We build benchtop machines that place surface-mount parts on circuit boards, for small workshops and technical colleges. We need a pick-and-place nozzle head: it lifts a component by suction, turns it to the right angle and sets it down. Our customers buy on price and do their own upkeep, so nozzles must change by hand or in a changing station, without tools. We will order yearly from a small precision turning and motor-assembly shop. It has no coil-winding line, and its budget covers two dedicated moulds at most.

The head bolts to our 20 mm square pad: four M2 screws on a 16 mm square, round a 15 mm locating hole. Our driver feeds two-phase stepper motors at 24 V and 0.6 A a phase. Air comes by 4 mm hose. Home is read by our slotted light barrier, with arms 5 mm thick, which needs 3 mm of blade. Nozzles are the stock Juki 500 series (6 mm shank, 8.7 mm long, ring groove 5 mm across; check these on a sample) and arrive at any angle. Use is indoors, up to 35 °C, two shifts a day.

| Need | Target or limit |
|---|---|
| Yearly volume | 3,000 |
| Works cost, with one nozzle | €45 |
| Length / width over everything | 150 / 25 mm |
| Mounting face to pick face | 55 mm at most |
| Mass | 140 g at most |
| Rotation | endless, 600 rpm within 30 ms |
| Holding torque | 0.04 N m |
| Angle error at the tip | ±1° |
| Component | 0.5 g at 60 kPa vacuum, moved at 10 m/s² |
| Tip gives way on contact | 2 mm or more, 3 N at most |
| Force to release a nozzle | 10 N at most |
| Push on nozzle; push or pull on hose | 40 N |
| Case temperature | 80 °C at most |

# The design

**1. What the loads ask**

Suction sets the tip. A 1 mm bore at 60 kPa holds π/4 × 1² × 0.06 = 0.047 N. Lifting 0.5 g at 10 m/s² takes 0.0005 × (9.8 + 10) = 0.010 N. Sideways it takes 0.005 N, which friction of 0.3 on the remaining grip covers. A stock size 504 nozzle, 1.5 mm outside and 1.0 mm inside, is enough for straight moves.

The largest forces come from hands: 40 N on the nozzle or the hose. They decide the bearing layout; the component's weight does not.

**2. One line from hose to tip**

A motor beside a separate vacuum spindle is the familiar layout. A 20 mm motor next to a spindle in 10 mm bearings is already 30 mm wide, against 25 allowed, and a belt adds angle error. I put everything on one axis and run the air through the motor's shaft. The drive is 1:1, with no backlash from gears.

Air could enter through a sealed collar on the front of the shaft. Two 3 mm seals and an M5 port add about 11 mm, which moves the pick face from 48 to 59 mm and past the limit. It enters at the rear instead, through a stock rotary push-in fitting rated at 1,500 rpm. Buying it also suits the cost aim better than developing a rotary seal.

**3. A 20 mm motor with a hole through it**

The shop cannot wind coils, so the wound stator, 20 × 20 × 25 mm, is bought. The shop makes the shaft and caps and fits bought rotor cores.

- The shaft is 5 mm stainless 304 with a 2.5 mm bore. The steel is practically non-magnetic, so it does not bypass the magnet between the two cores.
- The air gap is 0.05 mm, between an 11.6 mm stator bore and 11.5 mm cores ground on the shaft. Each cap centres in that bore by an 11.595 mm spigot, cut in the same chucking as its bearing seat.
- Fitting drag is at most 0.006 N m. Taking the turning parts as a 60 g solid cylinder of 16 mm, inertia is ½ × 0.06 × 0.008² = 1.9 × 10⁻⁶ kg m². Reaching 600 rpm in 30 ms then asks 0.004 N m, so 0.010 in all. I estimate 0.033 N m available at that speed on 24 V, still to be tested.

With that margin I leave out an encoder, which the cost aim would hardly bear. A flag gives the home signal.

**4. One bearing takes the hands**

Both bearings are 5 × 10 × 4 mm. The rear one is fixed. Its outer ring lies between the cap's 1 mm floor and a wire ring, its inner ring between a shaft shoulder and the adapter's nose. A push on the nozzle or a pull on the hose ends on the cap floor; plugging in the hose ends on the wire ring. The front bearing slides, and a wave washer preloads it with about 7 N. Fixing both would leave heat growth and length errors to load the balls.

**5. A nozzle that locks at any angle**

A bayonet needs one angle, and a set screw needs a tool. I use three 2.5 mm balls in the shank's ring groove, driven inward by a 10° cone in a spring-loaded sleeve.

- The spring gives 0.474 N/mm × 14.3 mm = 6.8 N locked, and 8.2 N after 3 mm of travel.
- At a friction of 0.1 the cone presses inward with 6.8 / (sin 10° + 0.1 cos 10°) ≈ 25 N. The groove's 35° flank turns this into about 14 N that draws the nozzle's band on to the holder's nose.
- Friction at the band and balls carries about 0.013 N m. Speeding up the nozzle in 30 ms, taken as a 6 g cylinder of 16 mm, asks about 0.0004.

The sleeve is C45 hardened to 50 HRC because the balls bear on its cone. The holder body is free-cutting steel, for quick turning. O-rings seal the shaft with about 20% squeeze and the shank with 12%; the lighter squeeze keeps the nozzle easy to insert.

The holder's flange and the sleeve are 14.8 mm across, so they pass the pad's 15 mm locating hole and the head bolts on with its holder fitted. At 16 mm they would call for a slotted bracket, or for a holder fitted last, whose set screw a pad thicker than about 3 mm would hide.

The stock nozzle brings its own cushion: 2.5 mm of travel at about 2 to 2.8 N, with a cross pin that stops the tip turning.

**6. Home signal and lead, clear of each other**

The brass adapter joins shaft and fitting. Its 7 mm neck leaves room for the barrier's 5 mm arm in front of the flag, and there is 6.3 mm behind it. The flag reaches 8 mm from the axis, 3.4 mm beyond the fitting's hexagon corners. The lead's socket begins at 9.05 mm, so the flag passes inside it.

The motor lead plugs in from the rear, between two cheeks of the rear cap. These overhang the joining board and stop it after 0.2 mm, which limits the strain on its joints to the stator; the socket's own solder still takes the pull. No wire crosses the turning joint. The hose stays still while the fitting's stem turns; lead and hose need clamping on the machine.

**7. Where the two moulds go**

- **Caps:** die-cast A380, then turned and drilled. They have coil recesses, a socket bay and screw reliefs that would be slow to mill 3,000 times a year. Casting asks 1° draft outside and 3° in the recesses. Steel caps would add about 16 g and use most of the 20 g in hand.
- **Shaft:** turned from drawn tube, with flats milled, then ground between centres.
- **Holder, sleeve, adapter:** turned from bar, with no moulds.
- **Flag:** laser-cut from 0.5 mm hard stainless strip.
- **Sleeve spring:** coiled from 0.8 mm wire.
- **Label:** die-cut PET film. **Joining board:** 0.8 mm FR4.
- **Bought:** stator, cores, magnet, bearings, washer, rings, screws, balls, O-rings, socket, nozzle and fitting.

**8. Assembly and upkeep**

1. Solder socket to board and board to stator. Fit bearing and wire ring in the rear cap, and add the cap.
2. Press the cores on the shaft in a toothed jig that staggers them by half a tooth pitch, with the magnet between. Grind the cores true and press on the front bearing.
3. Pass the rotor in from the front while still unmagnetised, so that it does not stick across the gap. Back the rear inner ring through the cap's hole. Add washer, front cap and tie screws, then magnetise.
4. Load the holder with seals, spring, balls and sleeve. Snap in its ring, push it on the shaft and tighten the set screw.
5. Screw the fitting through the flag into the adapter at 1 N m with thread locker. Seal the adapter on the shaft and tighten its set screw.
6. Insert the nozzle, test, and stick on the label.

The adapter's sealant can be undone, so the fitting can be replaced without opening the motor. The nozzle has a 16 mm collar and comes out while the head is bolted on. Behind a pad thicker than about 3 mm, the holder's set screw is reached by taking the head off.

**9. Check against the brief**

The model that follows does not yet hold what the buyer's answers on holding torque and pad thickness may call for; both hold up its release, as do the rotor's fits.

| Target | Verdict |
|---|---|
| 3,000 a year | Moulds met, two of two, both for the caps; the shop's hours per head are still to be worked out |
| €45 | Not costed, and open until quotes are in; served by no encoder, stock nozzle and fitting, and free-cutting steel |
| Length / width | Met: 134 of 150 / 22.4 of 25 mm |
| Pick face | Met: 48 of 55 mm |
| Mass | About 120 g by estimate; to be weighed |
| 600 rpm in 30 ms, endless | No end stop; speed and ramp to be tested |
| 0.04 N m holding | Stator's rating, to be tested with our rotor; missed at the nozzle, which slips at about 0.013 N m. Even a spring force of 10 N, the whole release limit, would hold only 0.013 × 10 / 6.8 = 0.019 N m there, so I ask the buyer: is 0.04 N m at the shaft enough, or must the nozzle have a positive drive, still to be worked out, and so arrive at a set angle? |
| ±1° | To be tested; drag lag 0.17°, pin play 0.19° and step errors of about 0.2° add up to under 0.6° |
| 0.5 g component | Met by calculation for lifting and straight moves: 0.047 N of grip; missed for a wide part at the full turning ramp: friction holds 0.3 × 0.042 × 0.63 = 0.008 N mm, and 0.5 g of 10 mm square asks 0.017, so it needs a slower ramp or a larger nozzle |
| Tip cushion | Travel met, 2.5 mm for 2; spring 2.8 of 3 N, friction and impact to be tested |
| Release force | Spring 8.2 N; friction to be tested |
| 40 N pushes and pulls | Every path ends on a solid stop; to be tested |
| 80 °C | Not shown; 2 × 0.6² × 10 = 7.2 W, or about 8.9 W with the copper at 80 °C, leaves through the bare mounting face. From a 35 °C room that allows 45 / 8.9 = 5 K/W from case to air; the buyer's pad must be worked out for it, then tested |
| Two shifts a day | Life not shown; the buyer must name the years, for which bearings and fitting seal are then worked out |
| Driver, hose | Met: stator rated at the driver's 0.6 A a phase, fitting made for 4 mm hose |
| Barrier | Blade met, 3.4 mm for 3, which leaves its arm under 0.4 mm clear of the hexagon; the slot may be 13.8 − 2 × 5 = 3.8 mm wide at most, for the buyer to confirm |
| Pad | Met up to 7 mm thick, with the nozzle out while the head is bolted on; the pilot's fit is still to be set |
| Stock nozzle | To be gauged on a sample; groove position and flank angle are estimates |

Weak spots still open:

- With every size at its limit, I estimate the rotor 0.050 mm off centre in a gap of 0.051 mm. That leaves only 0.001 mm for bending of the shaft, so before release the fits must be tightened, or the gap widened and the torque worked out again. Each motor needs a spin test.
- The holder has 0.02 mm of play over about 10 mm of shaft. Tilted, that could move the tip 0.08 mm, which the machine must correct, if the buyer says it can.
- The holder's flange begins 7.5 mm from the mounting face. In a thicker pad it would turn inside the locating hole with only 0.1 mm to spare all round. The buyer must tell us the thickness; above 7 mm the shaft must grow by the excess and carry the holder further out, for which the pick face has 55 − 48 = 7 mm in hand.
- Mounting screws may enter only 2.5 mm before they meet the tie screws.
- A nozzle that catches can slip at 0.013 N m and lose its angle.
- The sliding tip seals by its close fit alone and will leak a little.

design.py (build123d, millimetres) builds the pieces and their assembly, and ends with product, the parts list, where each made piece names the folder of its shop programs. Its other words: bodies: what moves as one, the first standing still; joins: how the copies of a body hold; joints: a tree, each at 0 in the pose drawn; after: joints that move first; stops: copies that meet at the end of a range; followers: pushed along until they touch; springs: their two ends; cables: drawn only; order: each copy with the way it comes from, and how far; show: about six seconds of the product at work; stands: false if it is held, hung or bolted down; mounted: what a wall, door or bench holds; comes_out: pulls right out; pushed: stays until it is moved on; part_of: the larger machine; yearly: how many are made in a year; spec: the ratings, loads, sizes and flows of such a product; drives: what moves each axis; tools: tool points with their payload; tolerances: datums, sizes and fits that matter, by piece. Part 1 of 2:

FILE: design.py
"""SMT pick-and-place nozzle head: hollow-shaft stepper, quick-change holder, sprung nozzle, rotary air fitting."""
from math import cos, radians, sin, tan

from build123d import *


# A piece that lies on the head's centre line has it as its z axis. A size that ends in _AT is a station on that line,
# from the mounting face toward the tip; one that ends in _Z is measured from the piece's own origin.

# ---- Edges and fits
BREAK = 0.2
LEAD_IN = 0.3
PRESS = 0.005  # a k5 bearing seat
PRESS_CORE = 0.01  # 100 MPa under a rotor core, 240 in the shaft's bore
CLOSE = 0.01  # a ground shaft or ring that slides
SLIP = 0.02
SLIDE = 0.03
DRAFT_OUT, DRAFT_IN = 1, 3  # of the die-cast caps
SET_SCREW_D, SET_SCREW_PITCH, SET_SCREW_L, SET_SCREW_KEY = 3, 0.5, 3, 1.5
AIR_BORE = 2.5
CORD, GLAND_W = 1, 1.4  # O-rings round shaft and shank
CLIP_WIRE, CLIP_GROOVE_W = 0.8, 0.9  # wire rings DIN 7993

# ---- Motor frame. The mounting face is NEMA 8: four M2 on a 16 square round a pilot of 15
FRAME, FRAME_R = 20, 1
FRONT_CAP_L, STACK_L, REAR_CAP_L = 5, 25, 8
MOTOR_L = FRONT_CAP_L + STACK_L + REAR_CAP_L
STACK_REAR_AT = -FRONT_CAP_L - STACK_L
HOLE_PITCH, TIE_D, TIE_PITCH, MOUNT_SINK = 16, 2, 0.4, 2.2
TIE_L, TIE_HOLE = 33.5, 2.2  # tie screw and mounting screw have 2.5 of thread each
PILOT_D, PILOT_H = 15, 1.5
RELIEF, RELIEF_DEPTH, RELIEF_R, RELIEF_EDGE_R = 5, 2, 2.5, 0.4  # the rear corners, for the screw heads
RECESS_AF, RECESS_R, CAST_R = 17.6, 1, 0.5  # octagonal room for the coil ends
FRONT_RECESS, REAR_RECESS = 2.4, 3.8
CAP_HUB_D, CAP_SPIGOT_H, CAP_HOLE = 12.2, 0.8, 7.5
CAP_FLOOR = 1  # behind each bearing
BAY_W, BAY_X, CHEEK_T, CHEEK_X = 7.2, 8.8, 1.9, 12  # the socket's bay and its two cheeks
WINDOW_W, WINDOW_H = 9, 3  # the cheeks overhang the board's tongue, and take the pull of the plug
LABEL_W, LABEL_L, LABEL_R, LABEL_T = 15, 25, 1.5, 0.1

# ---- Stator
SEAM_PITCH, SEAM_W, SEAM_DEPTH = 1, 0.12, 0.05  # lines of the laminations
DIMPLES, DIMPLE_PITCH, DIMPLE_D, DIMPLE_DEPTH = 16, 1.5, 0.6, 0.2
STATOR_BORE, YOKE_AF, SHOE_AF = 11.6, 17.1, 12.8  # the bore is honed to H6
SPIGOT_PLAY = 0.005  # the caps centre the rotor in its air gap by this fit
CAP_SPIGOT_D = STATOR_BORE - SPIGOT_PLAY
POLES, POLE_W, POLE_TEETH, SLOT_MOUTH = 8, 1.8, 5, 1.3
TOOTH_GAP, TOOTH_DEPTH = 0.42, 0.3
LINER, FORMER_H, FORMER_LIP_W = 0.25, 2, 4.2
COIL_BUILD = 1.3
COIL_IN, COIL_OUT = SHOE_AF / 2 + LINER, YOKE_AF / 2 - LINER
TERMINAL_R, TERMINAL_D, TERMINAL_L = 8.15, 0.4, 3.2
TERMINAL_ANGLES = [(k - 1.5) * 360 / POLES for k in range(4)]
POST_D, POST_H, SHELF_W = 1.1, 1.2, 1.2
WIRE_D = 0.2

# ---- Joining board and its socket (Molex PicoBlade 53047-0410)
BOARD_T, BOARD_AF, BOARD_BORE, BOARD_END_X = 0.8, 17, 13, 1.6
TONGUE_W, TONGUE_X, BOARD_R, BOARD_HOLE = 8.6, 12.4, 0.5, 0.5
SOCKET_X, SOCKET_PITCH, SOCKET_WAYS = 11.1, 1.25, 4
SOCKET_W, SOCKET_T, SOCKET_H, SOCKET_OFFSET, SOCKET_WALL = 6.75, 3.2, 4.2, -0.45, 0.4

# ---- Bearings. The rear one is fixed between its cap's floor and a wire ring, and takes every push and pull on the spindle.
# The front one slides, and the wave washer only preloads it
BEARING_D, BEARING_W, BEARING_RING = 10, 4, 6.5  # MR105ZZ
BEARING_SEAT = BEARING_D + CLOSE  # G6
BALL_SHARE, SHIELD_GAP = 0.15, 0.1  # a bearing ball's radius as a share of outside less bore
WAVE_D, WAVE_BORE, WAVE_T, WAVES, WAVE_TURNS = 9.8, 7.8, 0.2, 2.5, 4  # crest to crest, 7.4 N/mm, solid at 0.8
WAVE_ROOM, WAVE_FREE = 1.8, 2.8  # 7.4 N and 620 MPa; 5 to 10 N if the room is 0.35 off
WAVE_DRAWN = WAVE_ROOM + 0.2  # a little into cap and bearing
FRONT_BEARING_AT = PILOT_H - CAP_FLOOR - WAVE_ROOM - BEARING_W
REAR_BEARING_AT = -MOTOR_L + CAP_FLOOR
LOCK_RING_BORE, LOCK_RING_GAP, LOCK_RING_STAND = 9.2, 4, 0.35  # DIN 7993 B10; its middle stands this far off the bearing
LOCK_RING_AT = REAR_BEARING_AT + BEARING_W + LOCK_RING_STAND
LOCK_GROOVE_D, LOCK_GROOVE_Z = LOCK_RING_BORE + 2 * CLIP_WIRE, STACK_REAR_AT - LOCK_RING_AT

# ---- Rotor
SHAFT_D, SHAFT_FRONT, SHAFT_REAR = 5, 12, 7.5
SHAFT_L = SHAFT_REAR + MOTOR_L + SHAFT_FRONT
SHAFT_AT = -MOTOR_L - SHAFT_REAR
FLAT_DEPTH, FLAT_L = 0.5, 3.6
AIR_GAP, ROTOR_TEETH, ROTOR_CORE_L, ROTOR_BORE = 0.05, 50, 10.2, 6
KEY_FLAT_X, KEY_PLAY = 2.7, 0.1  # the flat that keys both cores; its play leaves their stagger to the pressing jig
SHAFT_KEY_X = KEY_FLAT_X - KEY_PLAY
TOOTH_LEAD = 90 / ROTOR_TEETH  # a quarter of a pitch off the flat, so a core that is turned over is staggered by half
MAGNET_D, MAGNET_BORE, MAGNET_T = 10.8, 6.1, 2
MAGNET_AT = STACK_REAR_AT + (STACK_L - MAGNET_T) / 2
SHAFT_COLLAR_D, SHAFT_COLLAR_L = 7.5, 2  # the cores stop on it
SHAFT_END_D, JOURNAL_D, CORE_SEAT_D = SHAFT_D - SLIP, SHAFT_D + PRESS, ROTOR_BORE + PRESS_CORE
REAR_JOURNAL_Z, FRONT_JOURNAL_Z = REAR_BEARING_AT - SHAFT_AT, FRONT_BEARING_AT - SHAFT_AT
CORE_SEAT_Z = MAGNET_AT - ROTOR_CORE_L - SHAFT_AT

# ---- Holder. Its spring drives the sleeve's cone over three balls, which bear on the rear flank of the nozzle's ring groove.
HOLDER_AT, HOLDER_L = 2, 23.7
NECK_D, NECK_L, FLANGE_D, FLANGE_T = 10, 5.5, 14.8, 1.5  # flange and sleeve pass the pad's locating hole of 15
HOLDER_SCREW_Z = NECK_L / 2
SPRING_GUIDE_D = 11.4
SHAFT_STOP_Z, SHAFT_SEAL_Z, SHAFT_GLAND_D = SHAFT_FRONT - HOLDER_AT, 7.5, 6.6  # squeezed 20%
SLEEVE_AT, SLEEVE_D, SLEEVE_L = 15.8, 14.8, 9.7
SLEEVE_TRAVEL = 3  # the balls are free after 1.4
LAND_D, SLEEVE_RELIEF_D, SLEEVE_CUP_D, SLEEVE_CUP_L, SLEEVE_CUP_R = 10, 11.6, 13.8, 2.9, 0.4
NOSE_D = LAND_D - 2 * SLIDE
SLEEVE_STOP_Z = SLEEVE_AT + SLEEVE_CUP_L - SLEEVE_TRAVEL - HOLDER_AT
SLEEVE_SPRING_AT = HOLDER_AT + NECK_L + FLANGE_T
SLEEVE_SPRING = dict(wire=0.8, outer=13.4, active_coils=4.4, free_length=24,
                     fitted_length=SLEEVE_AT + SLEEVE_CUP_L - SLEEVE_SPRING_AT)  # 6.8 to 8.2 N
BALLS, BALL_D, BALL_HOLE, BALL_AT, BALL_R = 3, 2.5, 2.55, 22.5, 3.9
BALL_LIP_R, DRILL_POINT = 2.95, 118  # the drill's point leaves a lip that stops the ball 0.4 below its locked place
WEDGE_ANGLE, WEDGE_D, RAMP_ANGLE = 10, 10.5, 30  # the cone takes up a groove that lies 0.17 off its place either way
WEDGE_Z = BALL_AT - SLEEVE_AT - (BALL_R + BALL_D / 2 / cos(radians(WEDGE_ANGLE)) - LAND_D / 2) / tan(radians(WEDGE_ANGLE))
RAMP_Z = WEDGE_Z + (WEDGE_D - LAND_D) / 2 / tan(radians(WEDGE_ANGLE))
SLEEVE_RELIEF_Z = RAMP_Z + (SLEEVE_RELIEF_D - WEDGE_D) / 2 / tan(radians(RAMP_ANGLE))
CLIP_BORE, CLIP_GAP, CLIP_AT = 9.2, 2, 24.7  # DIN 7993 A10; with the socket empty the ramp rests on it, 1.4 further on
CLIP_GROOVE_Z = CLIP_AT - HOLDER_AT + CLIP_WIRE / 2 - CLIP_GROOVE_W

# ---- Nozzle: a stock Juki 504. The socket is for the shank that the Juki 500 series shares
NOZZLE_L, BAND_D, BAND_L = 31, 9.5, 3.8
SHANK_D, SHANK_L, SHANK_LEAD, SHANK_LEAD_ANGLE = 6, 8.7, 0.8, 30  # estimates, to be gauged on a stock nozzle
SHANK_GROOVE_D, SHANK_GROOVE_L, FLANK_ANGLE = 5, 0.8, 35  # estimates likewise
NOZZLE_AT = HOLDER_AT + HOLDER_L - SHANK_L
TIP_AT = NOZZLE_AT + NOZZLE_L
SHANK_GROOVE_Z = BALL_AT - NOZZLE_AT + (BALL_R - BALL_D / 2 / cos(radians(FLANK_ANGLE)) - SHANK_GROOVE_D / 2) / tan(radians(FLANK_ANGLE))
SOCKET_FLOOR_Z = HOLDER_L - SHANK_L - 1.2  # clear of the shank's end
NOZZLE_SEAL_Z, NOZZLE_GLAND_D = 17.4, 7.75  # squeezed 12% and greased: 2 N to slide through, and no push outward
BALL_LIFT = (SHANK_D + BALL_D) / 2 - BALL_R
BASE_SPIGOT_D, BASE_SPIGOT_L = 7, 3.5
BASE_L = SHANK_L + BAND_L + BASE_SPIGOT_L
COLLAR_AT = NOZZLE_AT + SHANK_L + BAND_L
COLLAR_D, COLLAR_T, COLLAR_HOLE, COLLAR_R = 16, 1.5, 4.5, 0.3
BOSS_D, BOSS_AF, BOSS_L, BOSS_R, CROWN_D, CROWN_H = 11.8, 10, 4.6, 0.5, 7, 0.7
CORE_D, CORE_L, CORE_BORE, CORE_BORE_L = 3, 28.5, 2, 19.5  # guided over 13.3
CORE_AT = TIP_AT - CORE_L
CONE_D, CONE_L, TIP_D, TIP_BORE = 2.6, 6.5, 1.5, 1
TIP_RING_D, TIP_RING_L, TIP_RING_CHAMFER = 4.5, 1.5, 0.5
TIP_RING_SEAT = 2  # the ring sits in a groove behind the cone's root
TIP_RING_AT = TIP_AT - CONE_L - TIP_RING_L
CUSHION = 2.5
PIN_D, PIN_L, PIN_SINK = 1, 9, 1.6  # its slot lets the core turn 0.2 degrees either way
PIN_AT = COLLAR_AT - BAND_L / 2
SLOT_Z = PIN_AT - CORE_AT + CUSHION / 2
TIP_SPRING_D, TIP_SPRING_WIRE, TIP_SPRING_COILS = 3.9, 0.35, 9
TIP_SPRING_L = TIP_RING_AT - NOZZLE_AT - BASE_L  # free length 13: 2 to 2.8 N, against 0.66 N from full vacuum

# ---- Adapter and homing flag; from here on a piece's z points to the rear. The air port is M5 x 0.8
ADAPTER_AT, ADAPTER_L, ADAPTER_D = -39, 12, 7.2
ADAPTER_HUB_D, ADAPTER_HUB_L = 11, 5
ADAPTER_NOSE_D, ADAPTER_NOSE_L = 6.4, REAR_BEARING_AT - ADAPTER_AT  # it stops on the rear bearing's inner ring
ADAPTER_SCREW_Z = ADAPTER_HUB_L / 2
PORT_D, PORT_PITCH, PORT_Z = 5, 0.8, ADAPTER_AT - SHAFT_AT + LEAD_IN
FLAG_AT = ADAPTER_AT - ADAPTER_L
FLAG_D, FLAG_T = 8.2, 0.5
FLAG_SEAT_D, FLAG_FLAT_X, FLAG_PLAY = 6.5, 3, 0.05  # the adapter's end centres and clocks the flag
FLAG_SEAT_L = FLAG_T - 0.1  # the flag stands proud, so that the fitting's washer clamps it
FLAG_W, FLAG_REACH, FLAG_R = 3, 8, 1  # it sweeps 1 inside the socket's body and 2.5 inside its leads
FLATS = ((HOLDER_AT + HOLDER_SCREW_Z - SHAFT_AT, 1), (ADAPTER_AT - ADAPTER_SCREW_Z - SHAFT_AT, -1))  # z and side, on the shaft

# ---- Rotary push-in fitting, M5 to 4 mm hose: a stock unit with its bearings, lip seal, claw and hose seal inside
GASKET_D, GASKET_BORE, GASKET_T = 7.8, 5.05, 1
STEM_AT = FLAG_AT - FLAG_T - GASKET_T
STUD_L = GASKET_T + PORT_D
HEX_AF, HEX_L, HEX_CHAMFER, SWIVEL_GAP = 8, 5, 30, 0.3
RETAINER_AT = STEM_AT - HEX_L - SWIVEL_GAP
RETAINER_D, RETAINER_NOSE_L, RETAINER_L, RETAINER_R = 10, 1.6, 11, 0.5
RETAINER_BAND_D, RETAINER_BAND_Z = 11.5, 4
SWIVEL_BORE, SWIVEL_D, SWIVEL_Z, SWIVEL_L = 5.8, 8, 2, 5
BODY_AT = RETAINER_AT - RETAINER_BAND_Z
BODY_D, BODY_FRONT_L, BODY_REAR_D, BODY_L = 12.5, 9, 11, 21.5
WAIST_D, WAIST_L, BODY_R, BODY_END_R = 8.5, 1.2, 0.4, 0.9
HOSE_BORE, HOSE_STOP_Z = 4.1, 10.5
BUTTON_D, BUTTON_T, BUTTON_R, RELEASE_TRAVEL = 9.8, 1.5, 0.4, 1
RELEASE_D, BARB_D, BARB_L, GUIDE_L, RELEASE_PLAY = 5.8, 6.6, 1, 3.3, 0.2
BUTTON_Z = BARB_L + GUIDE_L + RELEASE_TRAVEL
RELEASE_AT = BODY_AT - BODY_L - RELEASE_TRAVEL + BUTTON_Z

SPINDLE_ANGLE, NOZZLE_ANGLE, STEM_ANGLE = 120, 165, 40
ADAPTER_ANGLE = SPINDLE_ANGLE + 180
HEAD = Location((0, 0, FRAME / 2), (90, 0, 0))
BALL_ANGLES = [SPINDLE_ANGLE + k * 360 / BALLS for k in range(BALLS)]
UP = (Align.CENTER, Align.CENTER, Align.MIN)
DOWN = (Align.CENTER, Align.CENTER, Align.MAX)
OUTWARD = (Align.MIN, Align.CENTER)


def half_section(*corners):
    """The sketch of a round piece, from corners given as (diameter, z)."""
    with BuildSketch(Plane.XZ) as section:
        with BuildLine():
            Polyline(*[(d / 2, z) for d, z in corners], close=True)
        make_face()
    return section.sketch


def steps(start, *lands):
    """The sketch of a stepped round that begins at z = start; each land is (diameter, z at its end)."""
    corners = [(0, start)]
    for d, end in lands:
        corners += [(d, corners[-1][1]), (d, end)]
    return half_section(*corners, (0, lands[-1][1]))


def rims(piece, *places):
    """The circular edges at the given (diameter, z)."""
    return [edge for edge in piece.edges().filter_by(GeomType.CIRCLE) for d, z in places
            if abs(2 * edge.radius - d) < 1e-3 and (edge.arc_center - Vector(0, 0, z)).length < 1e-3]


def octagon(across_flats, corner=0):
    with BuildSketch() as outline:
        RegularPolygon(across_flats / 2, POLES, major_radius=False, rotation=180 / POLES)
        if corner:
            fillet(outline.vertices(), corner)
    return outline.sketch


def flatted(diameter, flat_x):
    """A circle with one flat, on its +x side."""
    with BuildSketch() as outline:
        Circle(diameter / 2)
        with Locations((flat_x, 0)):
            Rectangle(diameter, diameter, align=OUTWARD, mode=Mode.SUBTRACT)
    return outline.sketch


def radial(angle, radius, z):
    """The plane at that radius whose normal points outward at that angle."""
    way = Vector(cos(radians(angle)), sin(radians(angle)), 0)
    return Plane(way * radius + Vector(0, 0, z), x_dir=(0, 0, 1), z_dir=way)


def plain_ring(outside, bore, length):
    with BuildPart() as ring:
        Cylinder(outside / 2, length, align=UP)
        Hole(bore / 2)
    return ring.part


# ---- Motor

def cap_shell(length, recess):
    """What both caps share as cast: the square, and the room for the coil ends round the hub. z = 0 lies on the stator."""
    with BuildPart() as shell:
        with BuildSketch():
            RectangleRounded(FRAME, FRAME, FRAME_R)
        extrude(amount=length, taper=DRAFT_OUT)
        extrude(octagon(RECESS_AF, RECESS_R), amount=recess, taper=DRAFT_IN, mode=Mode.SUBTRACT)
        Cone(CAP_HUB_D / 2, CAP_HUB_D / 2 + recess * tan(radians(DRAFT_IN)), recess, align=UP)
        fillet(shell.edges().filter_by_position(Axis.Z, recess - 0.01, recess + 0.01), CAST_R)
    return shell.part


def with_bearing_seat(shell, height):
    """A cap with its spigot for the stator's bore and its bearing seat, which run true to each other."""
    with BuildPart() as cap:
        add(shell)
        Cylinder(CAP_SPIGOT_D / 2, CAP_SPIGOT_H, align=DOWN)
        revolve(steps(-CAP_SPIGOT_H, (BEARING_SEAT, height - CAP_FLOOR), (CAP_HOLE, height)), Axis.Z, mode=Mode.SUBTRACT)
        chamfer(rims(cap, (CAP_SPIGOT_D, -CAP_SPIGOT_H)), BREAK)
        chamfer(rims(cap, (BEARING_SEAT, -CAP_SPIGOT_H)), LEAD_IN)
    return cap.part


def make_front_cap():
    with BuildPart() as cap:
        add(cap_shell(FRONT_CAP_L, FRONT_RECESS))
        with Locations((0, 0, FRONT_CAP_L)):
            Cylinder(PILOT_D / 2, PILOT_H, align=UP)
        chamfer(rims(cap, (PILOT_D, FRONT_CAP_L + PILOT_H)), BREAK)
        with Locations((0, 0, FRONT_CAP_L)), GridLocations(HOLE_PITCH, HOLE_PITCH, 2, 2):
            CounterSinkHole(TIE_D / 2, MOUNT_SINK / 2, counter_sink_angle=90)
    return with_bearing_seat(cap.part, FRONT_CAP_L + PILOT_H)


def rear_shell():
    """The rear cap as cast, with the socket's bay and the corner reliefs."""
    with BuildPart() as shell:
        add(cap_shell(REAR_CAP_L, REAR_RECESS))
        with BuildSketch():
            with Locations((BAY_X, 0)):
                RectangleRounded(CHEEK_X - BAY_X, BAY_W + 2 * CHEEK_T, LEAD_IN, align=OUTWARD)
        extrude(amount=REAR_CAP_L, taper=DRAFT_OUT)
        with BuildSketch():  # the bay opens to the rear
            with Locations((BAY_X, 0)):
                Rectangle(FRAME, BAY_W, align=OUTWARD)
        extrude(amount=REAR_CAP_L, taper=-DRAFT_OUT, mode=Mode.SUBTRACT)
        with BuildSketch():  # window for the board's tongue
            with Locations((BOARD_BORE / 2, 0)):
                Rectangle(FRAME, WINDOW_W, align=OUTWARD)
        extrude(amount=WINDOW_H, taper=DRAFT_OUT, mode=Mode.SUBTRACT)
        with BuildSketch():  # the bay opens into the recess
            with Locations((BOARD_BORE / 2, 0)):
                Rectangle(FRAME, BAY_W, align=OUTWARD)
        extrude(amount=REAR_RECESS, taper=DRAFT_OUT, mode=Mode.SUBTRACT)
        with BuildSketch(Plane.XY.offset(REAR_CAP_L)):
            with GridLocations(FRAME, FRAME, 2, 2):
                RectangleRounded(2 * RELIEF, 2 * RELIEF, RELIEF_R)
        extrude(amount=-RELIEF_DEPTH, taper=DRAFT_IN, mode=Mode.SUBTRACT)
        rim = shell.edges().group_by(Axis.Z)[-1]
        fillet(rim.filter_by(lambda edge: min(abs(edge.center().X), abs(edge.center().Y)) > FRAME / 2 - RELIEF - 0.01), RELIEF_EDGE_R)
        with Locations((FRAME / 2, 0, REAR_CAP_L)):  # the cheeks end level with the reliefs
            Box(FRAME, FRAME, RELIEF_DEPTH, align=(Align.MIN, Align.CENTER, Align.MAX), mode=Mode.SUBTRACT)
    return shell.part


def make_rear_cap():
    with BuildPart() as cap:
        add(rear_shell())
        with GridLocations(HOLE_PITCH, HOLE_PITCH, 2, 2):
            Hole(TIE_HOLE / 2)
        with Locations((0, 0, LOCK_GROOVE_Z)):
            Cylinder(LOCK_GROOVE_D / 2, CLIP_GROOVE_W, mode=Mode.SUBTRACT)
    return with_bearing_seat(cap.part, REAR_CAP_L)


def winding_slots(inset=0):
    """The eight slots between the poles, smaller all round by inset."""
    with BuildSketch() as slots:
        add(octagon(YOKE_AF - 2 * inset))
        add(octagon(SHOE_AF + 2 * inset), mode=Mode.SUBTRACT)
        with PolarLocations(0, POLES):
            Rectangle(FRAME, POLE_W + 2 * inset, align=OUTWARD, mode=Mode.SUBTRACT)
    return slots.sketch


def slot_mouths():
    with BuildSketch() as mouths:
        with PolarLocations(SHOE_AF / 2, POLES, start_angle=180 / POLES):
            Rectangle(2 * (SHOE_AF - STATOR_BORE), SLOT_MOUTH)
    return mouths.sketch


def make_stator_stack():
    tooth = 360 / ROTOR_TEETH
    with BuildPart() as stack:
        with BuildSketch():
            RectangleRounded(FRAME, FRAME, FRAME_R)
            Circle(STATOR_BORE / 2, mode=Mode.SUBTRACT)
            add(winding_slots(), mode=Mode.SUBTRACT)
            add(slot_mouths(), mode=Mode.SUBTRACT)
            for gap in range(1, POLE_TEETH):
                with PolarLocations(STATOR_BORE / 2, POLES, start_angle=(gap - POLE_TEETH / 2) * tooth):
                    Rectangle(2 * TOOTH_DEPTH, TOOTH_GAP, mode=Mode.SUBTRACT)
            with GridLocations(HOLE_PITCH, HOLE_PITCH, 2, 2):
                Circle(TIE_HOLE / 2, mode=Mode.SUBTRACT)
        extrude(amount=STACK_L)
        with BuildSketch(*[Plane.XY.offset(z - SEAM_W / 2) for z in range(SEAM_PITCH, STACK_L, SEAM_PITCH)]):
            Rectangle(2 * FRAME, 2 * FRAME)
            RectangleRounded(FRAME - 2 * SEAM_DEPTH, FRAME - 2 * SEAM_DEPTH, FRAME_R - SEAM_DEPTH, mode=Mode.SUBTRACT)
        extrude(amount=SEAM_W, mode=Mode.SUBTRACT)
        with BuildSketch(radial(0, FRAME / 2, STACK_L / 2), radial(180, FRAME / 2, STACK_L / 2)):
            with GridLocations(DIMPLE_PITCH, 0, DIMPLES, 1):
                Circle(DIMPLE_D / 2)
        extrude(amount=-DIMPLE_DEPTH, mode=Mode.SUBTRACT)
    return stack.part


def make_front_former():
    """Lines the slots of half the stack (below z = 0) and carries the coil ends between a rim and eight lips."""
    with BuildPart() as former:
        extrude(winding_slots(), amount=-STACK_L / 2)
        with BuildSketch():
            add(octagon(YOKE_AF))
            add(octagon(SHOE_AF), mode=Mode.SUBTRACT)
        extrude(amount=LINER)
        extrude(winding_slots(LINER) + slot_mouths(), amount=STACK_L, both=True, mode=Mode.SUBTRACT)
        with BuildSketch():
            add(octagon(YOKE_AF))
            add(octagon(2 * COIL_OUT), mode=Mode.SUBTRACT)
            with PolarLocations(SHOE_AF / 2, POLES):
                Rectangle(LINER, FORMER_LIP_W, align=OUTWARD)
        extrude(amount=FORMER_H)
    return former.part


def make_rear_former():
    """The same, with posts for the terminal pins and a shelf under the board's tongue."""
    with BuildPart() as former:
        add(make_front_former())
        with BuildSketch():
            with Locations(*[Rot(Z=angle) * Pos(TERMINAL_R, 0) for angle in TERMINAL_ANGLES]):
                Circle(POST_D / 2)
                Rectangle(POST_D, POST_D, align=OUTWARD)
                Circle(TERMINAL_D / 2, mode=Mode.SUBTRACT)
            add(octagon(YOKE_AF), mode=Mode.INTERSECT)
        extrude(amount=POST_H)
        with BuildSketch():
            with Locations((COIL_OUT, 0)):
                Rectangle(TONGUE_X - COIL_OUT, TONGUE_W, align=OUTWARD)
                Rectangle(TONGUE_X - COIL_OUT - 2 * LINER, TONGUE_W - 2 * SHELF_W, align=OUTWARD, mode=Mode.SUBTRACT)
        extrude(amount=FORMER_H)
    return former.part


def make_coil():
    """Wound round its z axis, which lies along the pole."""
    with BuildPart() as coil:
        with BuildSketch():
            RectangleRounded(STACK_L + 2 * (LINER + COIL_BUILD), POLE_W + 2 * (LINER + COIL_BUILD), COIL_BUILD)
            Rectangle(STACK_L + 2 * LINER, POLE_W + 2 * LINER, mode=Mode.SUBTRACT)
        extrude(amount=COIL_OUT - COIL_IN)
    return coil.part


def make_terminal_pin():
    with BuildPart() as pin:
        Cylinder(TERMINAL_D / 2, TERMINAL_L - LINER, align=UP)
    return pin.part


def make_joining_board():
    with BuildPart() as board:
        with BuildSketch() as outline:
            add(octagon(BOARD_AF))
            Rectangle(TONGUE_X, TONGUE_W, align=OUTWARD)
            Circle(BOARD_BORE / 2, mode=Mode.SUBTRACT)
            with Locations((BOARD_END_X, 0)):
                Rectangle(FRAME, FRAME, align=OUTWARD, mode=Mode.INTERSECT)
            fillet(outline.vertices(), BOARD_R)
        extrude(amount=BOARD_T)
        with Locations(*[Rot(Z=angle) * Pos(TERMINAL_R, 0) for angle in TERMINAL_ANGLES]):
            Hole(BOARD_HOLE / 2)
        with Locations((SOCKET_X, 0)), GridLocations(0, SOCKET_PITCH, 1, SOCKET_WAYS):
            Hole(BOARD_HOLE / 2)
    return board.part


def make_socket():
    floor, contact_d, tail, contact_l = 1, 0.32, 2.3, 5.8
    window_z, window_l, window_w = 2.4, 1.2, 0.7
    with BuildPart() as socket:
        with Locations((SOCKET_OFFSET, 0)):
            Box(SOCKET_T, SOCKET_W, SOCKET_H, align=UP)
        with BuildSketch(Plane.XY.offset(floor)):
            with Locations((SOCKET_OFFSET, 0)):
                Rectangle(SOCKET_T - 2 * SOCKET_WALL, SOCKET_W - 2 * SOCKET_WALL)
                Rectangle(SOCKET_T, (SOCKET_WAYS - 1) * SOCKET_PITCH, align=(Align.MAX, Align.CENTER))  # keyway
        extrude(amount=SOCKET_H, mode=Mode.SUBTRACT)
        with BuildSketch(radial(0, 0, window_z)):  # two windows catch the plug
            with GridLocations(0, (SOCKET_WAYS - 1) * SOCKET_PITCH, 1, 2):
                Rectangle(window_l, window_w)
        extrude(amount=SOCKET_T, mode=Mode.SUBTRACT)
        with Locations((0, 0, -tail)), GridLocations(0, SOCKET_PITCH, 1, SOCKET_WAYS):
            Cylinder(contact_d / 2, contact_l, align=UP)
    return socket.part


def make_shaft():
    """The cores pass clear over the front journal; they and both bearings each have a shoulder."""
    with BuildPart() as shaft:
        revolve(steps(0, (SHAFT_END_D, REAR_JOURNAL_Z), (JOURNAL_D, REAR_JOURNAL_Z + BEARING_W), (ROTOR_BORE, CORE_SEAT_Z - SHAFT_COLLAR_L),
                      (SHAFT_COLLAR_D, CORE_SEAT_Z), (CORE_SEAT_D, FRONT_JOURNAL_Z), (JOURNAL_D, FRONT_JOURNAL_Z + BEARING_W),
                      (SHAFT_END_D, SHAFT_L)), Axis.Z)
        Hole(AIR_BORE / 2)
        chamfer(rims(shaft, (SHAFT_END_D, 0), (SHAFT_END_D, SHAFT_L)), LEAD_IN)
        chamfer(rims(shaft, (CORE_SEAT_D, FRONT_JOURNAL_Z)), BREAK / 2)
        with Locations((SHAFT_KEY_X, 0, CORE_SEAT_Z)):
            Box(ROTOR_BORE, ROTOR_BORE, FRONT_JOURNAL_Z - CORE_SEAT_Z, align=(*OUTWARD, Align.MIN), mode=Mode.SUBTRACT)
        with Locations(*[(side * SHAFT_D / 2, 0, z) for z, side in FLATS]):
            Box(2 * FLAT_DEPTH, SHAFT_D, FLAT_L, mode=Mode.SUBTRACT)
    return shaft.part


def make_rotor_core():
    radius = STATOR_BORE / 2 - AIR_GAP
    with BuildPart() as core:
        with BuildSketch():
            Circle(radius)
            with PolarLocations(radius, ROTOR_TEETH, start_angle=TOOTH_LEAD):
                Rectangle(2 * TOOTH_DEPTH, TOOTH_GAP, mode=Mode.SUBTRACT)
            add(flatted(ROTOR_BORE, KEY_FLAT_X), mode=Mode.SUBTRACT)
        extrude(amount=ROTOR_CORE_L)
        chamfer([edge for end in core.faces().filter_by(Plane.XY) for edge in end.inner_wires()[0].edges()], LEAD_IN)
    return core.part


def make_magnet():
    return plain_ring(MAGNET_D, MAGNET_BORE, MAGNET_T)


def make_bearing_inner():
    with BuildPart() as ring:
        add(plain_ring(BEARING_RING, SHAFT_D, BEARING_W))
        with Locations((0, 0, BEARING_W / 2)):
            Torus((SHAFT_D + BEARING_D) / 4, (BEARING_D - SHAFT_D) * BALL_SHARE + SLIP, mode=Mode.SUBTRACT)
    return ring.part


def make_bearing_outer():
    """The outer ring of a ball bearing, with its two sunk shields."""
    with BuildPart() as ring:
        add(plain_ring(BEARING_D, BEARING_RING + 2 * SHIELD_GAP, BEARING_W))
        with Locations((0, 0, 0), (0, 0, BEARING_W)):
            Cylinder((BEARING_D + SHAFT_D - BEARING_RING) / 2, 2 * BREAK, mode=Mode.SUBTRACT)
        with Locations((0, 0, BEARING_W / 2)):
            Torus((SHAFT_D + BEARING_D) / 4, (BEARING_D - SHAFT_D) * BALL_SHARE)  # balls and cage
        chamfer(rims(ring, (BEARING_D, 0), (BEARING_D, BEARING_W)), BREAK)
    return ring.part


def make_wave_washer():
    """Turns of flat wire that lie crest on crest, about its middle plane. The last half wave of each turn climbs to the next."""
    pitch, half_wave = (WAVE_DRAWN + SLIP) / WAVE_TURNS, round(180 / WAVES)

    def underside(angle):
        turn, within = divmod(angle, 360)
        climb = sin(radians(90 * max(within + half_wave - 360, 0) / half_wave)) ** 2
        return pitch * (turn + climb) + (pitch - WAVE_T - SLIP) * sin(radians(WAVES * angle / 2)) ** 2 - WAVE_DRAWN / 2

    angles = range(0, 360 * WAVE_TURNS - half_wave + 1, 12)
    inner, outer = (Edge.make_spline([Vector(d / 2, 0, underside(a)).rotate(Axis.Z, a) for a in angles]) for d in (WAVE_BORE, WAVE_D))
    with BuildPart() as washer:
        add(Solid.extrude(Face.make_surface_from_curves(inner, outer), (0, 0, WAVE_T)))
    return washer.part


def make_tie_screw():
    head_d, head_h, cross_l, cross_w, cross_depth = 3.5, 1.4, 2, 0.45, 0.9
    with BuildPart() as screw:
        revolve(steps(-TIE_L, (TIE_D, 0), (head_d, head_h)), Axis.Z)
        fillet(rims(screw, (head_d, head_h)), head_h / 2)
        chamfer(rims(screw, (TIE_D, -TIE_L)), BREAK)
        with BuildSketch(Plane.XY.offset(head_h)):
            Rectangle(cross_l, cross_w)
            Rectangle(cross_w, cross_l)
        extrude(amount=-cross_depth, mode=Mode.SUBTRACT)
    return screw.part


def make_label():
    with BuildPart() as label:
        with BuildSketch():
            RectangleRounded(LABEL_L, LABEL_W, LABEL_R)
        extrude(amount=LABEL_T)
    return label.part


# ---- Holder

def make_holder_body():
    point = BALL_HOLE / 2 / tan(radians(DRILL_POINT / 2))
    with BuildPart() as body:
        revolve(steps(0, (NECK_D, NECK_L), (FLANGE_D, NECK_L + FLANGE_T), (SPRING_GUIDE_D, SLEEVE_STOP_Z), (NOSE_D, HOLDER_L)), Axis.Z)
        revolve(steps(0, (SHAFT_D, SHAFT_STOP_Z), (AIR_BORE, SOCKET_FLOOR_Z), (SHANK_D, HOLDER_L)), Axis.Z, mode=Mode.SUBTRACT)
        chamfer(rims(body, (SHAFT_D, 0), (SHANK_D, HOLDER_L), (NOSE_D, HOLDER_L)), LEAD_IN)
        chamfer(rims(body, (NECK_D, 0), (FLANGE_D, NECK_L), (FLANGE_D, NECK_L + FLANGE_T), (SPRING_GUIDE_D, SLEEVE_STOP_Z)), BREAK)
        with Locations((0, 0, SHAFT_SEAL_Z)):
            Cylinder(SHAFT_GLAND_D / 2, GLAND_W, mode=Mode.SUBTRACT)
        with Locations((0, 0, NOZZLE_SEAL_Z)):
            Cylinder(NOZZLE_GLAND_D / 2, GLAND_W, mode=Mode.SUBTRACT)
        with BuildSketch(Plane.XY.offset(CLIP_GROOVE_Z)):
            Circle(FLANGE_D / 2)
            Circle(CLIP_BORE / 2, mode=Mode.SUBTRACT)
        extrude(amount=CLIP_GROOVE_W, mode=Mode.SUBTRACT)
        with Locations(*[radial(k * 360 / BALLS, BALL_LIP_R, BALL_AT - HOLDER_AT) for k in range(BALLS)]):
            Cylinder(BALL_HOLE / 2, BALL_D, align=UP, mode=Mode.SUBTRACT)
            Cone(0, BALL_HOLE / 2, point, align=DOWN, mode=Mode.SUBTRACT)
        with Locations(radial(0, 0, HOLDER_SCREW_Z)):
            Cylinder(SET_SCREW_D / 2, NECK_D, align=UP, mode=Mode.SUBTRACT)
    return body.part


def make_sleeve():
    with BuildPart() as sleeve:
        Cylinder(SLEEVE_D / 2, SLEEVE_L, align=UP)
        revolve(half_section((0, 0), (SLEEVE_CUP_D, 0), (SLEEVE_CUP_D, SLEEVE_CUP_L), (LAND_D, SLEEVE_CUP_L), (LAND_D, WEDGE_Z), (WEDGE_D, RAMP_Z),
                             (SLEEVE_RELIEF_D, SLEEVE_RELIEF_Z), (SLEEVE_RELIEF_D, SLEEVE_L), (0, SLEEVE_L)), Axis.Z, mode=Mode.SUBTRACT)
        chamfer(rims(sleeve, (SLEEVE_D, 0), (SLEEVE_D, SLEEVE_L)), BREAK)
        chamfer(rims(sleeve, (LAND_D, SLEEVE_CUP_L)), LEAD_IN)
        fillet(rims(sleeve, (SLEEVE_CUP_D, SLEEVE_CUP_L)), SLEEVE_CUP_R)
    return sleeve.part


def make_sleeve_spring():
    outer = SLEEVE_SPRING["outer"]
    return plain_ring(outer, outer - 2 * SLEEVE_SPRING["wire"], SLEEVE_SPRING["fitted_length"])  # the room that the coils take


def make_lock_ball():
    with BuildPart() as ball:
        Sphere(BALL_D / 2)
    return ball.part


def make_wire_ring(bore, gap):
    with BuildPart() as ring:
        Torus((bore + CLIP_WIRE) / 2, CLIP_WIRE / 2)
        with Locations((bore / 2, 0)):
            Box(4 * CLIP_WIRE, gap, 2 * CLIP_WIRE, mode=Mode.SUBTRACT)
    return ring.part


def make_o_ring(bore):
    with BuildPart() as ring:
        Torus((bore + CORD) / 2, CORD / 2)
    return ring.part


def make_set_screw():
    with BuildPart() as screw:
        Cylinder(SET_SCREW_D / 2, SET_SCREW_L, align=DOWN)
        chamfer(rims(screw, (SET_SCREW_D, -SET_SCREW_L)), 0.36)
        with BuildSketch():
            RegularPolygon(SET_SCREW_KEY / 2, 6, major_radius=False)
        extrude(amount=-1.2, mode=Mode.SUBTRACT)
    return screw.part


# ---- Nozzle

def make_nozzle_base():
    shank, groove_end = SHANK_D - CLOSE, SHANK_GROOVE_Z + SHANK_GROOVE_L
    flank = (shank - SHANK_GROOVE_D) / 2 / tan(radians(FLANK_ANGLE))
    with BuildPart() as base:
        revolve(half_section((0, 0), (shank - 2 * SHANK_LEAD * tan(radians(SHANK_LEAD_ANGLE)), 0), (shank, SHANK_LEAD),
                             (shank, SHANK_GROOVE_Z - flank), (SHANK_GROOVE_D, SHANK_GROOVE_Z), (SHANK_GROOVE_D, groove_end),
                             (shank, groove_end + flank), (shank, SHANK_L), (0, SHANK_L)), Axis.Z)
        revolve(steps(SHANK_L, (BAND_D, SHANK_L + BAND_L), (BASE_SPIGOT_D, BASE_L)), Axis.Z)
        Hole(CORE_D / 2)
        chamfer(rims(base, (BAND_D, SHANK_L), (BAND_D, SHANK_L + BAND_L)), BREAK)
        with Locations(*[radial(angle, BAND_D / 2, PIN_AT - NOZZLE_AT) for angle in (0, 180)]):
            CounterSinkHole(PIN_D / 2, PIN_SINK / 2, BAND_D / 2, counter_sink_angle=90)
    return base.part


def make_collar():
    top, drafted = COLLAR_T + BOSS_L, BOSS_D - 2 * (BOSS_L - CROWN_H) * tan(radians(DRAFT_OUT))
    with BuildPart() as collar:
        revolve(half_section((0, COLLAR_T), (BOSS_D, COLLAR_T), (drafted, top - CROWN_H), (CROWN_D, top), (0, top)), Axis.Z)
        with BuildSketch(Plane.XY.offset(COLLAR_T)):  # two flats for the changing station
            Rectangle(BOSS_AF, COLLAR_D)
        extrude(amount=BOSS_L, taper=DRAFT_OUT, mode=Mode.INTERSECT)
        crown = collar.faces().filter_by(GeomType.CONE).sort_by(Axis.Z)[-1]
        sides = collar.faces().filter_by_position(Axis.Z, COLLAR_T + CROWN_H, top - CROWN_H)
        fillet([edge for edge in crown.edges() if edge in sides.edges()], BOSS_R)
        Cylinder(COLLAR_D / 2, COLLAR_T, align=UP)
        fillet(rims(collar, (COLLAR_D, 0), (COLLAR_D, COLLAR_T)), COLLAR_R)
        revolve(steps(0, (BASE_SPIGOT_D, BASE_SPIGOT_L), (COLLAR_HOLE, top)), Axis.Z, mode=Mode.SUBTRACT)
        chamfer(rims(collar, (BASE_SPIGOT_D, 0), (COLLAR_HOLE, top)), LEAD_IN)
    return collar.part


def make_nozzle_core():
    with BuildPart() as core:
        revolve(steps(0, (CORE_D - CLOSE, TIP_RING_AT - CORE_AT), (TIP_RING_SEAT, CORE_L - CONE_L)), Axis.Z)
        with Locations((0, 0, CORE_L)):
            Cone(CONE_D / 2, TIP_D / 2, CONE_L, align=DOWN)
        chamfer(rims(core, (CORE_D - CLOSE, 0)), BREAK)
        Hole(TIP_BORE / 2)
        point = CORE_BORE / 2 / tan(radians(DRILL_POINT / 2))
        revolve(half_section((0, 0), (CORE_BORE, 0), (CORE_BORE, CORE_BORE_L), (0, CORE_BORE_L + point)), Axis.Z, mode=Mode.SUBTRACT)
        with BuildSketch(radial(0, 0, SLOT_Z)):
            SlotOverall(CUSHION + PIN_D, PIN_D + CLOSE)
        extrude(amount=CORE_D, both=True, mode=Mode.SUBTRACT)
    return core.part


def make_tip_ring():
    with BuildPart() as ring:
        Cylinder(TIP_RING_D / 2, TIP_RING_L, align=UP)
        Hole(TIP_RING_SEAT / 2)
        chamfer(rims(ring, (TIP_RING_D, TIP_RING_L)), TIP_RING_CHAMFER)
        fillet(rims(ring, (TIP_RING_D, TIP_RING_L - TIP_RING_CHAMFER)), TIP_RING_CHAMFER)
    return ring.part


def make_tip_spring():
    height = TIP_SPRING_L - TIP_SPRING_WIRE
    with BuildPart() as spring:
        with BuildLine():
            coils = Helix(height / TIP_SPRING_COILS, height, (TIP_SPRING_D - TIP_SPRING_WIRE) / 2, center=(0, 0, TIP_SPRING_WIRE / 2))
        with BuildSketch(Plane(coils @ 0, z_dir=coils % 0)):
            Circle(TIP_SPRING_WIRE / 2)
        sweep(is_frenet=True)
    return spring.part


def make_cross_pin():
    with BuildPart() as pin:
        Cylinder(PIN_D / 2, PIN_L, align=UP)
        chamfer(rims(pin, (PIN_D, 0), (PIN_D, PIN_L)), PIN_D / 10)
    return pin.part


# ---- Air inlet

def make_adapter():
    with BuildPart() as adapter:
        revolve(steps(-ADAPTER_NOSE_L, (ADAPTER_NOSE_D, 0), (ADAPTER_HUB_D, ADAPTER_HUB_L), (ADAPTER_D, ADAPTER_L)), Axis.Z)
        with BuildSketch(Plane.XY.offset(ADAPTER_L)):  # the flag's seat
            add(flatted(FLAG_SEAT_D, FLAG_FLAT_X))
        extrude(amount=FLAG_SEAT_L)
        Hole(SHAFT_D / 2)  # bored for the shaft as far as PORT_Z, tapped M5 beyond
        chamfer(rims(adapter, (SHAFT_D, -ADAPTER_NOSE_L), (ADAPTER_HUB_D, 0), (ADAPTER_HUB_D, ADAPTER_HUB_L)), LEAD_IN)
        with Locations(radial(0, 0, ADAPTER_SCREW_Z)):
            Cylinder(SET_SCREW_D / 2, ADAPTER_HUB_D, align=UP, mode=Mode.SUBTRACT)
    return adapter.part


def make_homing_flag():
    with BuildPart() as flag:
        with BuildSketch() as outline:
            Circle(FLAG_D / 2)
            Rectangle(FLAG_REACH, FLAG_W, align=OUTWARD)
            fillet(outline.vertices().filter_by(lambda corner: corner.X > 0), FLAG_R)
            add(flatted(FLAG_SEAT_D + 2 * FLAG_PLAY, FLAG_FLAT_X + FLAG_PLAY), mode=Mode.SUBTRACT)
        extrude(amount=FLAG_T)
    return flag.part


def swivel(play=0):
    """The section of the stem's part that runs in the retainer, from the hexagon on."""
    return steps(-SWIVEL_GAP, (SWIVEL_BORE + play, SWIVEL_Z - play), (SWIVEL_D + play, SWIVEL_Z + SWIVEL_L + play),
                 (SWIVEL_BORE + play, RETAINER_L - CLOSE + play))


def make_stem():
    slope = tan(radians(HEX_CHAMFER))
    with BuildPart() as stem:
        with BuildSketch():
            RegularPolygon(HEX_AF / 2, 6, major_radius=False)
        extrude(amount=HEX_L)
        revolve(half_section((0, 0), (GASKET_D, 0), (GASKET_D + HEX_L / slope, HEX_L / 2), (GASKET_D, HEX_L), (0, HEX_L)),
                Axis.Z, mode=Mode.INTERSECT)
        Cylinder(PORT_D / 2, STUD_L, align=DOWN)
        revolve(Pos(0, 0, HEX_L + SWIVEL_GAP) * swivel(), Axis.Z)
        Hole(AIR_BORE / 2)
        chamfer(rims(stem, (PORT_D, -STUD_L)), PORT_PITCH / 2)
    return stem.part


def make_retainer():
    with BuildPart() as retainer:
        revolve(steps(0, (RETAINER_D, RETAINER_NOSE_L), (RETAINER_BAND_D, RETAINER_BAND_Z), (RETAINER_D, RETAINER_L)), Axis.Z)
        revolve(swivel(CLOSE), Axis.Z, mode=Mode.SUBTRACT)
        fillet(rims(retainer, (RETAINER_D, 0), (RETAINER_BAND_D, RETAINER_NOSE_L)), RETAINER_R)
        chamfer(rims(retainer, (RETAINER_BAND_D, RETAINER_BAND_Z)), BREAK)
    return retainer.part


def make_fitting_body():
    waist_end, guide_z = BODY_FRONT_L + WAIST_L, BODY_L - GUIDE_L
    with BuildPart() as body:
        revolve(steps(0, (BODY_D, BODY_FRONT_L), (WAIST_D, waist_end), (BODY_REAR_D, BODY_L)), Axis.Z)
        fillet(rims(body, (BODY_D, 0), (BODY_D, BODY_FRONT_L), (WAIST_D, BODY_FRONT_L), (WAIST_D, waist_end), (BODY_REAR_D, waist_end)), BODY_R)
        fillet(rims(body, (BODY_REAR_D, BODY_L)), BODY_END_R)
        revolve(steps(0, (RETAINER_D, RETAINER_L - RETAINER_BAND_Z), (AIR_BORE, HOSE_STOP_Z), (HOSE_BORE, guide_z - BARB_L - RELEASE_TRAVEL),
                      (BARB_D + RELEASE_PLAY, guide_z), (RELEASE_D + RELEASE_PLAY, BODY_L)), Axis.Z, mode=Mode.SUBTRACT)
    return body.part


def make_release_ring():
    with BuildPart() as ring:
        revolve(steps(0, (BARB_D, BARB_L), (RELEASE_D, BUTTON_Z), (BUTTON_D, BUTTON_Z + BUTTON_T)), Axis.Z)
        fillet(rims(ring, (BUTTON_D, BUTTON_Z + BUTTON_T)), BUTTON_R)
        Hole(HOSE_BORE / 2)
        chamfer(rims(ring, (HOSE_BORE, BUTTON_Z + BUTTON_T)), LEAD_IN)
    return ring.part


# ---- Places

def forward(station, angle=0):
    """The place of a piece whose z points to the tip."""
    return HEAD * Pos(0, 0, station) * Rot(Z=angle)


def rearward(station, angle=0):
    """The place of a piece whose z points to the hose."""
    return forward(station, angle) * Rot(X=180)


def spot(station, radius=0, angle=0):
    return [round(v, 4) for v in (forward(station, angle) * Pos(radius, 0)).position]


def outward(angle):
    return [round(cos(radians(angle)), 6), 0, round(sin(radians(angle)), 6)]

if __name__ == "__main__":
    coil, terminal, rotor_core = make_coil(), make_terminal_pin(), make_rotor_core()
    tie_screw, set_screw, ball = make_tie_screw(), make_set_screw(), make_lock_ball()
    bearing_inner, bearing_outer = make_bearing_inner(), make_bearing_outer()
    bearings = [forward(FRONT_BEARING_AT), forward(REAR_BEARING_AT)]
    poles = [HEAD * radial(k * 360 / POLES, COIL_IN, STACK_REAR_AT + STACK_L / 2).location for k in range(POLES)]
    corners = GridLocations(HOLE_PITCH, HOLE_PITCH, 2, 2).locations
    on_flat = radial(0, SHAFT_D / 2 - FLAT_DEPTH + SET_SCREW_L, 0).location
    assembly = Compound(children=[
        forward(STACK_REAR_AT) * make_stator_stack(),  # Stator stack-1
        forward(-FRONT_CAP_L) * make_front_former(),  # Front former-1
        rearward(STACK_REAR_AT) * make_rear_former(),  # Rear former-1
        *[place * coil for place in poles],  # Coil
        *[rearward(STACK_REAR_AT - LINER, angle) * Pos(TERMINAL_R, 0) * terminal for angle in TERMINAL_ANGLES],  # Terminal pin
        rearward(STACK_REAR_AT - FORMER_H) * make_joining_board(),  # Joining board-1
        rearward(STACK_REAR_AT - FORMER_H - BOARD_T) * Pos(SOCKET_X, 0) * make_socket(),  # Socket-1
        forward(-FRONT_CAP_L) * make_front_cap(),  # Front cap-1
        rearward(STACK_REAR_AT) * make_rear_cap(),  # Rear cap-1
        *[rearward(RELIEF_DEPTH - MOTOR_L) * corner * tie_screw for corner in corners],  # Tie screw
        HEAD * radial(90, FRAME / 2, STACK_REAR_AT + STACK_L / 2).location * make_label(),  # Label-1
        forward(PILOT_H - CAP_FLOOR - WAVE_ROOM / 2) * make_wave_washer(),  # Wave washer-1
        *[place * bearing_outer for place in bearings],  # Motor bearing outer
        *[place * bearing_inner for place in bearings],  # Motor bearing inner
        forward(LOCK_RING_AT) * make_wire_ring(LOCK_RING_BORE, LOCK_RING_GAP),  # Lock ring-1
        forward(SHAFT_AT, SPINDLE_ANGLE) * make_shaft(),  # Shaft-1
        forward(MAGNET_AT + MAGNET_T, SPINDLE_ANGLE) * rotor_core,  # Rotor core-1
        rearward(MAGNET_AT, SPINDLE_ANGLE) * rotor_core,  # Rotor core-2
        forward(MAGNET_AT) * make_magnet(),  # Magnet-1
        forward(HOLDER_AT, SPINDLE_ANGLE) * make_holder_body(),  # Holder body-1
        forward(HOLDER_AT + HOLDER_SCREW_Z, SPINDLE_ANGLE) * on_flat * set_screw,  # Set screw-1
        forward(HOLDER_AT + SHAFT_SEAL_Z) * make_o_ring(SHAFT_D),  # Shaft seal-1
        forward(HOLDER_AT + NOZZLE_SEAL_Z) * make_o_ring(SHANK_D),  # Nozzle seal-1
        forward(SLEEVE_SPRING_AT) * make_sleeve_spring(),  # Sleeve spring-1
        *[forward(BALL_AT, angle) * Pos(BALL_R, 0) * ball for angle in BALL_ANGLES],  # Lock ball
        forward(SLEEVE_AT) * make_sleeve(),  # Sleeve-1
        forward(CLIP_AT, ADAPTER_ANGLE) * make_wire_ring(CLIP_BORE, CLIP_GAP),  # Retaining ring-1
        forward(NOZZLE_AT, NOZZLE_ANGLE) * make_nozzle_base(),  # Nozzle base-1
        forward(COLLAR_AT, NOZZLE_ANGLE) * make_collar(),  # Collar-1
        forward(PIN_AT, NOZZLE_ANGLE) * radial(0, -PIN_L / 2, 0).location * make_cross_pin(),  # Cross pin-1
        forward(CORE_AT, NOZZLE_ANGLE) * make_nozzle_core(),  # Nozzle core-1
        forward(NOZZLE_AT + BASE_L) * make_tip_spring(),  # Tip spring-1
        forward(TIP_RING_AT, SPINDLE_ANGLE) * make_tip_ring(),  # Tip ring-1
        rearward(ADAPTER_AT, ADAPTER_ANGLE) * make_adapter(),  # Adapter-1
        rearward(ADAPTER_AT - ADAPTER_SCREW_Z, ADAPTER_ANGLE) * on_flat * set_screw,  # Set screw-2
        rearward(FLAG_AT, ADAPTER_ANGLE) * make_homing_flag(),  # Homing flag-1
        rearward(FLAG_AT - FLAG_T) * plain_ring(GASKET_D, GASKET_BORE, GASKET_T),  # Stud washer-1
        rearward(STEM_AT, STEM_ANGLE) * make_stem(),  # Stem-1
        rearward(RETAINER_AT) * make_retainer(),  # Retainer-1
        rearward(BODY_AT, SPINDLE_ANGLE) * make_fitting_body(),  # Fitting body-1
        rearward(RELEASE_AT) * make_release_ring(),  # Release ring-1
    ])

FRONT, REAR = [0, -1, 0], [0, 1, 0]
STATOR = "frameless hybrid stepper motor, NEMA 8 wound stator 20 x 25, 2 phases, 1.8 deg, 0.6 A, 10 ohm, 0.04 N m"
NOZZLE = "Juki 504 sprung pick-and-place nozzle, tip 1.5 / 1.0"
NOZZLE_FIXED, NOZZLE_SLIDING = ["Nozzle base-1", "Collar-1", "Cross pin-1", "Tip spring-1"], ["Nozzle core-1", "Tip ring-1"]
FITTING = "rotary push-in air fitting, KXH04-M5 type, with ball bearings and greased seal, -1 to 10 bar, 1500 rpm, drag 0.006 N m at most"
FITTING_TURNING, FITTING_STILL = ["Stem-1", "Stud washer-1"], ["Retainer-1", "Fitting body-1"]
BALL_JOINTS = [f"ball {k + 1}" for k in range(BALLS)]
SLEEVE_BACK = {"Sleeve-1": [0, SLEEVE_TRAVEL, 0]}
ON_STATOR_FACE, ON_SPIGOT = [0, (FRAME + RECESS_AF) / 4, 0], [0, CAP_SPIGOT_D / 2, -CAP_SPIGOT_H / 2]
CAP_FITS = {"datums": [ON_STATOR_FACE, ON_SPIGOT],  # spigot and bearing seat keep the air gap even
            "features": [{"at": ON_SPIGOT, "size": "js6"}, {"at": [0, BEARING_SEAT / 2, FRONT_CAP_L], "size": "JS6", "position": 0.018}]}


def copies(name, count):
    return [f"{name}-{k + 1}" for k in range(count)]


def made(folder, material, finish, **more):
    return {"folder": folder, "material": material, "finish": finish, **more}


def bought(name, material, finish, grams, **more):
    return {"bought": name, "material": material, "finish": finish, "grams": grams, **more}


def put(names, way, travel, **more):
    return {"put": [names] if isinstance(names, str) else names, "from": way, "travel": travel, **more}


def wire(*points):
    return {"d": WIRE_D, "finish": "copper", "through": [["motor", spot(*point), outward(point[2] + 90)] for point in points]}


def coil_lead(angle):
    """From the rear end of a coil to the terminal pin beside it."""
    station = STACK_REAR_AT - LINER - COIL_BUILD - WIRE_D / 2
    return wire((station, (COIL_IN + COIL_OUT) / 2, angle - 180 / POLES), (station, TERMINAL_R, angle))


def coil_link(pole):
    """From the front end of a coil, over its neighbour, to the next coil of its phase."""
    station, radius, pitch = -FRONT_CAP_L + LINER + COIL_BUILD + WIRE_D / 2, COIL_OUT - (2 + 2 * (pole % 2)) * WIRE_D, 360 / POLES
    return wire(*[(station + 1.5 * WIRE_D * (0 < k < 4), radius, (pole + k / 2) * pitch) for k in range(5)])


def turn_to(angle, seconds):
    """The spindle turns, and the hose keeps the fitting still."""
    return {"move": {"rotation": angle, "swivel": -angle}, "seconds": seconds}


product = {
    "name": "SMT pick-and-place nozzle head",
    "yearly": 3000,
    "part_of": "pick-and-place machine",
    "stands": False,
    "mounted": ["Front cap-1"],
    "pieces": {
        "Front cap": made("front_cap", "aluminium A380", "#2b2927 paint", inside="aluminium"),  # the mounting face is bare too
        "Rear cap": made("rear_cap", "aluminium A380", "#2b2927 paint"),
        "Joining board": made("joining_board", "FR4", "green plastic"),
        "Label": made("label", "PET", "#e4e2e2 plastic"),
        "Shaft": made("shaft", "stainless steel 304", "stainless steel"),
        "Holder body": made("holder_body", "free-cutting steel 11SMnPb30", "blackened steel"),
        "Sleeve": made("sleeve", "steel C45", "blackened steel"),
        "Sleeve spring": made("sleeve_spring", "spring steel", "blackened steel"),
        "Adapter": made("adapter", "brass C360", "brass", threads=[
            {"male": False, "d": PORT_D, "pitch": PORT_PITCH, "from": [0, 0, ADAPTER_L + FLAG_SEAT_L], "to": [0, 0, PORT_Z]}]),
        "Homing flag": made("homing_flag", "stainless spring steel 301", "stainless steel"),
        "Nozzle base": bought(NOZZLE, "hardened stainless steel", "stainless steel", 3.9),
        "Collar": bought(NOZZLE, "acetal (POM)", "#1f9a48 plastic", 0.8),
        "Cross pin": bought(NOZZLE, "steel", "steel", 0.06),
        "Nozzle core": bought(NOZZLE, "hardened stainless steel", "blackened steel", 0.8),
        "Tip spring": bought(NOZZLE, "stainless spring steel", "stainless steel", 0.06),
        "Tip ring": bought(NOZZLE, "acetal (POM)", "#1f9a48 plastic", 0.03),
        "Stud washer": bought(FITTING, "steel", "nickel", 0.2),  # steel faced with NBR
        "Stem": bought(FITTING, "brass", "nickel", 5, threads=[
            {"male": True, "d": PORT_D, "pitch": PORT_PITCH, "from": [0, 0, -STUD_L], "to": [0, 0, -GASKET_T / 2]}]),
        "Retainer": bought(FITTING, "brass", "nickel", 4.3),
        "Fitting body": bought(FITTING, "PBT", "#e3e3d9 plastic", 3),
        "Release ring": bought(FITTING, "acetal (POM)", "#4a5cb4 plastic", 0.2),
        "Stator stack": bought(STATOR, "silicon steel", "#302e2c paint", 37),
        "Front former": bought(STATOR, "nylon", "white plastic", 0.5),
        "Rear former": bought(STATOR, "nylon", "white plastic", 0.5),
        "Coil": bought(STATOR, "copper", "copper", 0.7),
        "Terminal pin": bought(STATOR, "brass", "brass", 0.003),
        "Rotor core": bought("frameless hybrid stepper motor, NEMA 8 laminated rotor core, 50 teeth", "silicon steel", "steel", 5.4),
        "Magnet": bought(f"NdFeB ring magnet {MAGNET_D} x {MAGNET_BORE} x {MAGNET_T}, N42SH, magnetised axially", "NdFeB", "nickel", 1),
        "Socket": bought("Molex PicoBlade 53047-0410 connector, 4 ways, 1 A", "nylon", "#e8e0cc plastic", 0.1),
        "Motor bearing outer": bought("ball bearing MR105ZZ 5 x 10 x 4", "steel", "steel", 0.85),
        "Motor bearing inner": bought("ball bearing MR105ZZ 5 x 10 x 4", "steel", "steel", 0.4),
        "Wave washer": bought(f"crest-to-crest wave washer {WAVE_BORE} x {WAVE_D} x {WAVE_FREE}, {WAVE_TURNS} turns", "spring steel", "steel", 0.17,
                              flexible=True),
        "Retaining ring": bought("round wire snap ring DIN 7993 A10", "spring steel", "blackened steel", 0.12, flexible=True),
        "Lock ring": bought("round wire snap ring DIN 7993 B10", "spring steel", "blackened steel", 0.11, flexible=True),
        "Tie screw": bought(f"stepper motor tie screw M{TIE_D} x {TIE_L}, cross pan head", "steel", "zinc steel", 0.75, threads=[
            {"male": True, "d": TIE_D, "pitch": TIE_PITCH, "from": [0, 0, 0], "to": [0, 0, -TIE_L]}]),
        "Set screw": {"bought": f"ISO4026 M{SET_SCREW_D}x{SET_SCREW_L}", "finish": "blackened steel"},
        "Lock ball": {"bought": f"BALL {BALL_D}"},
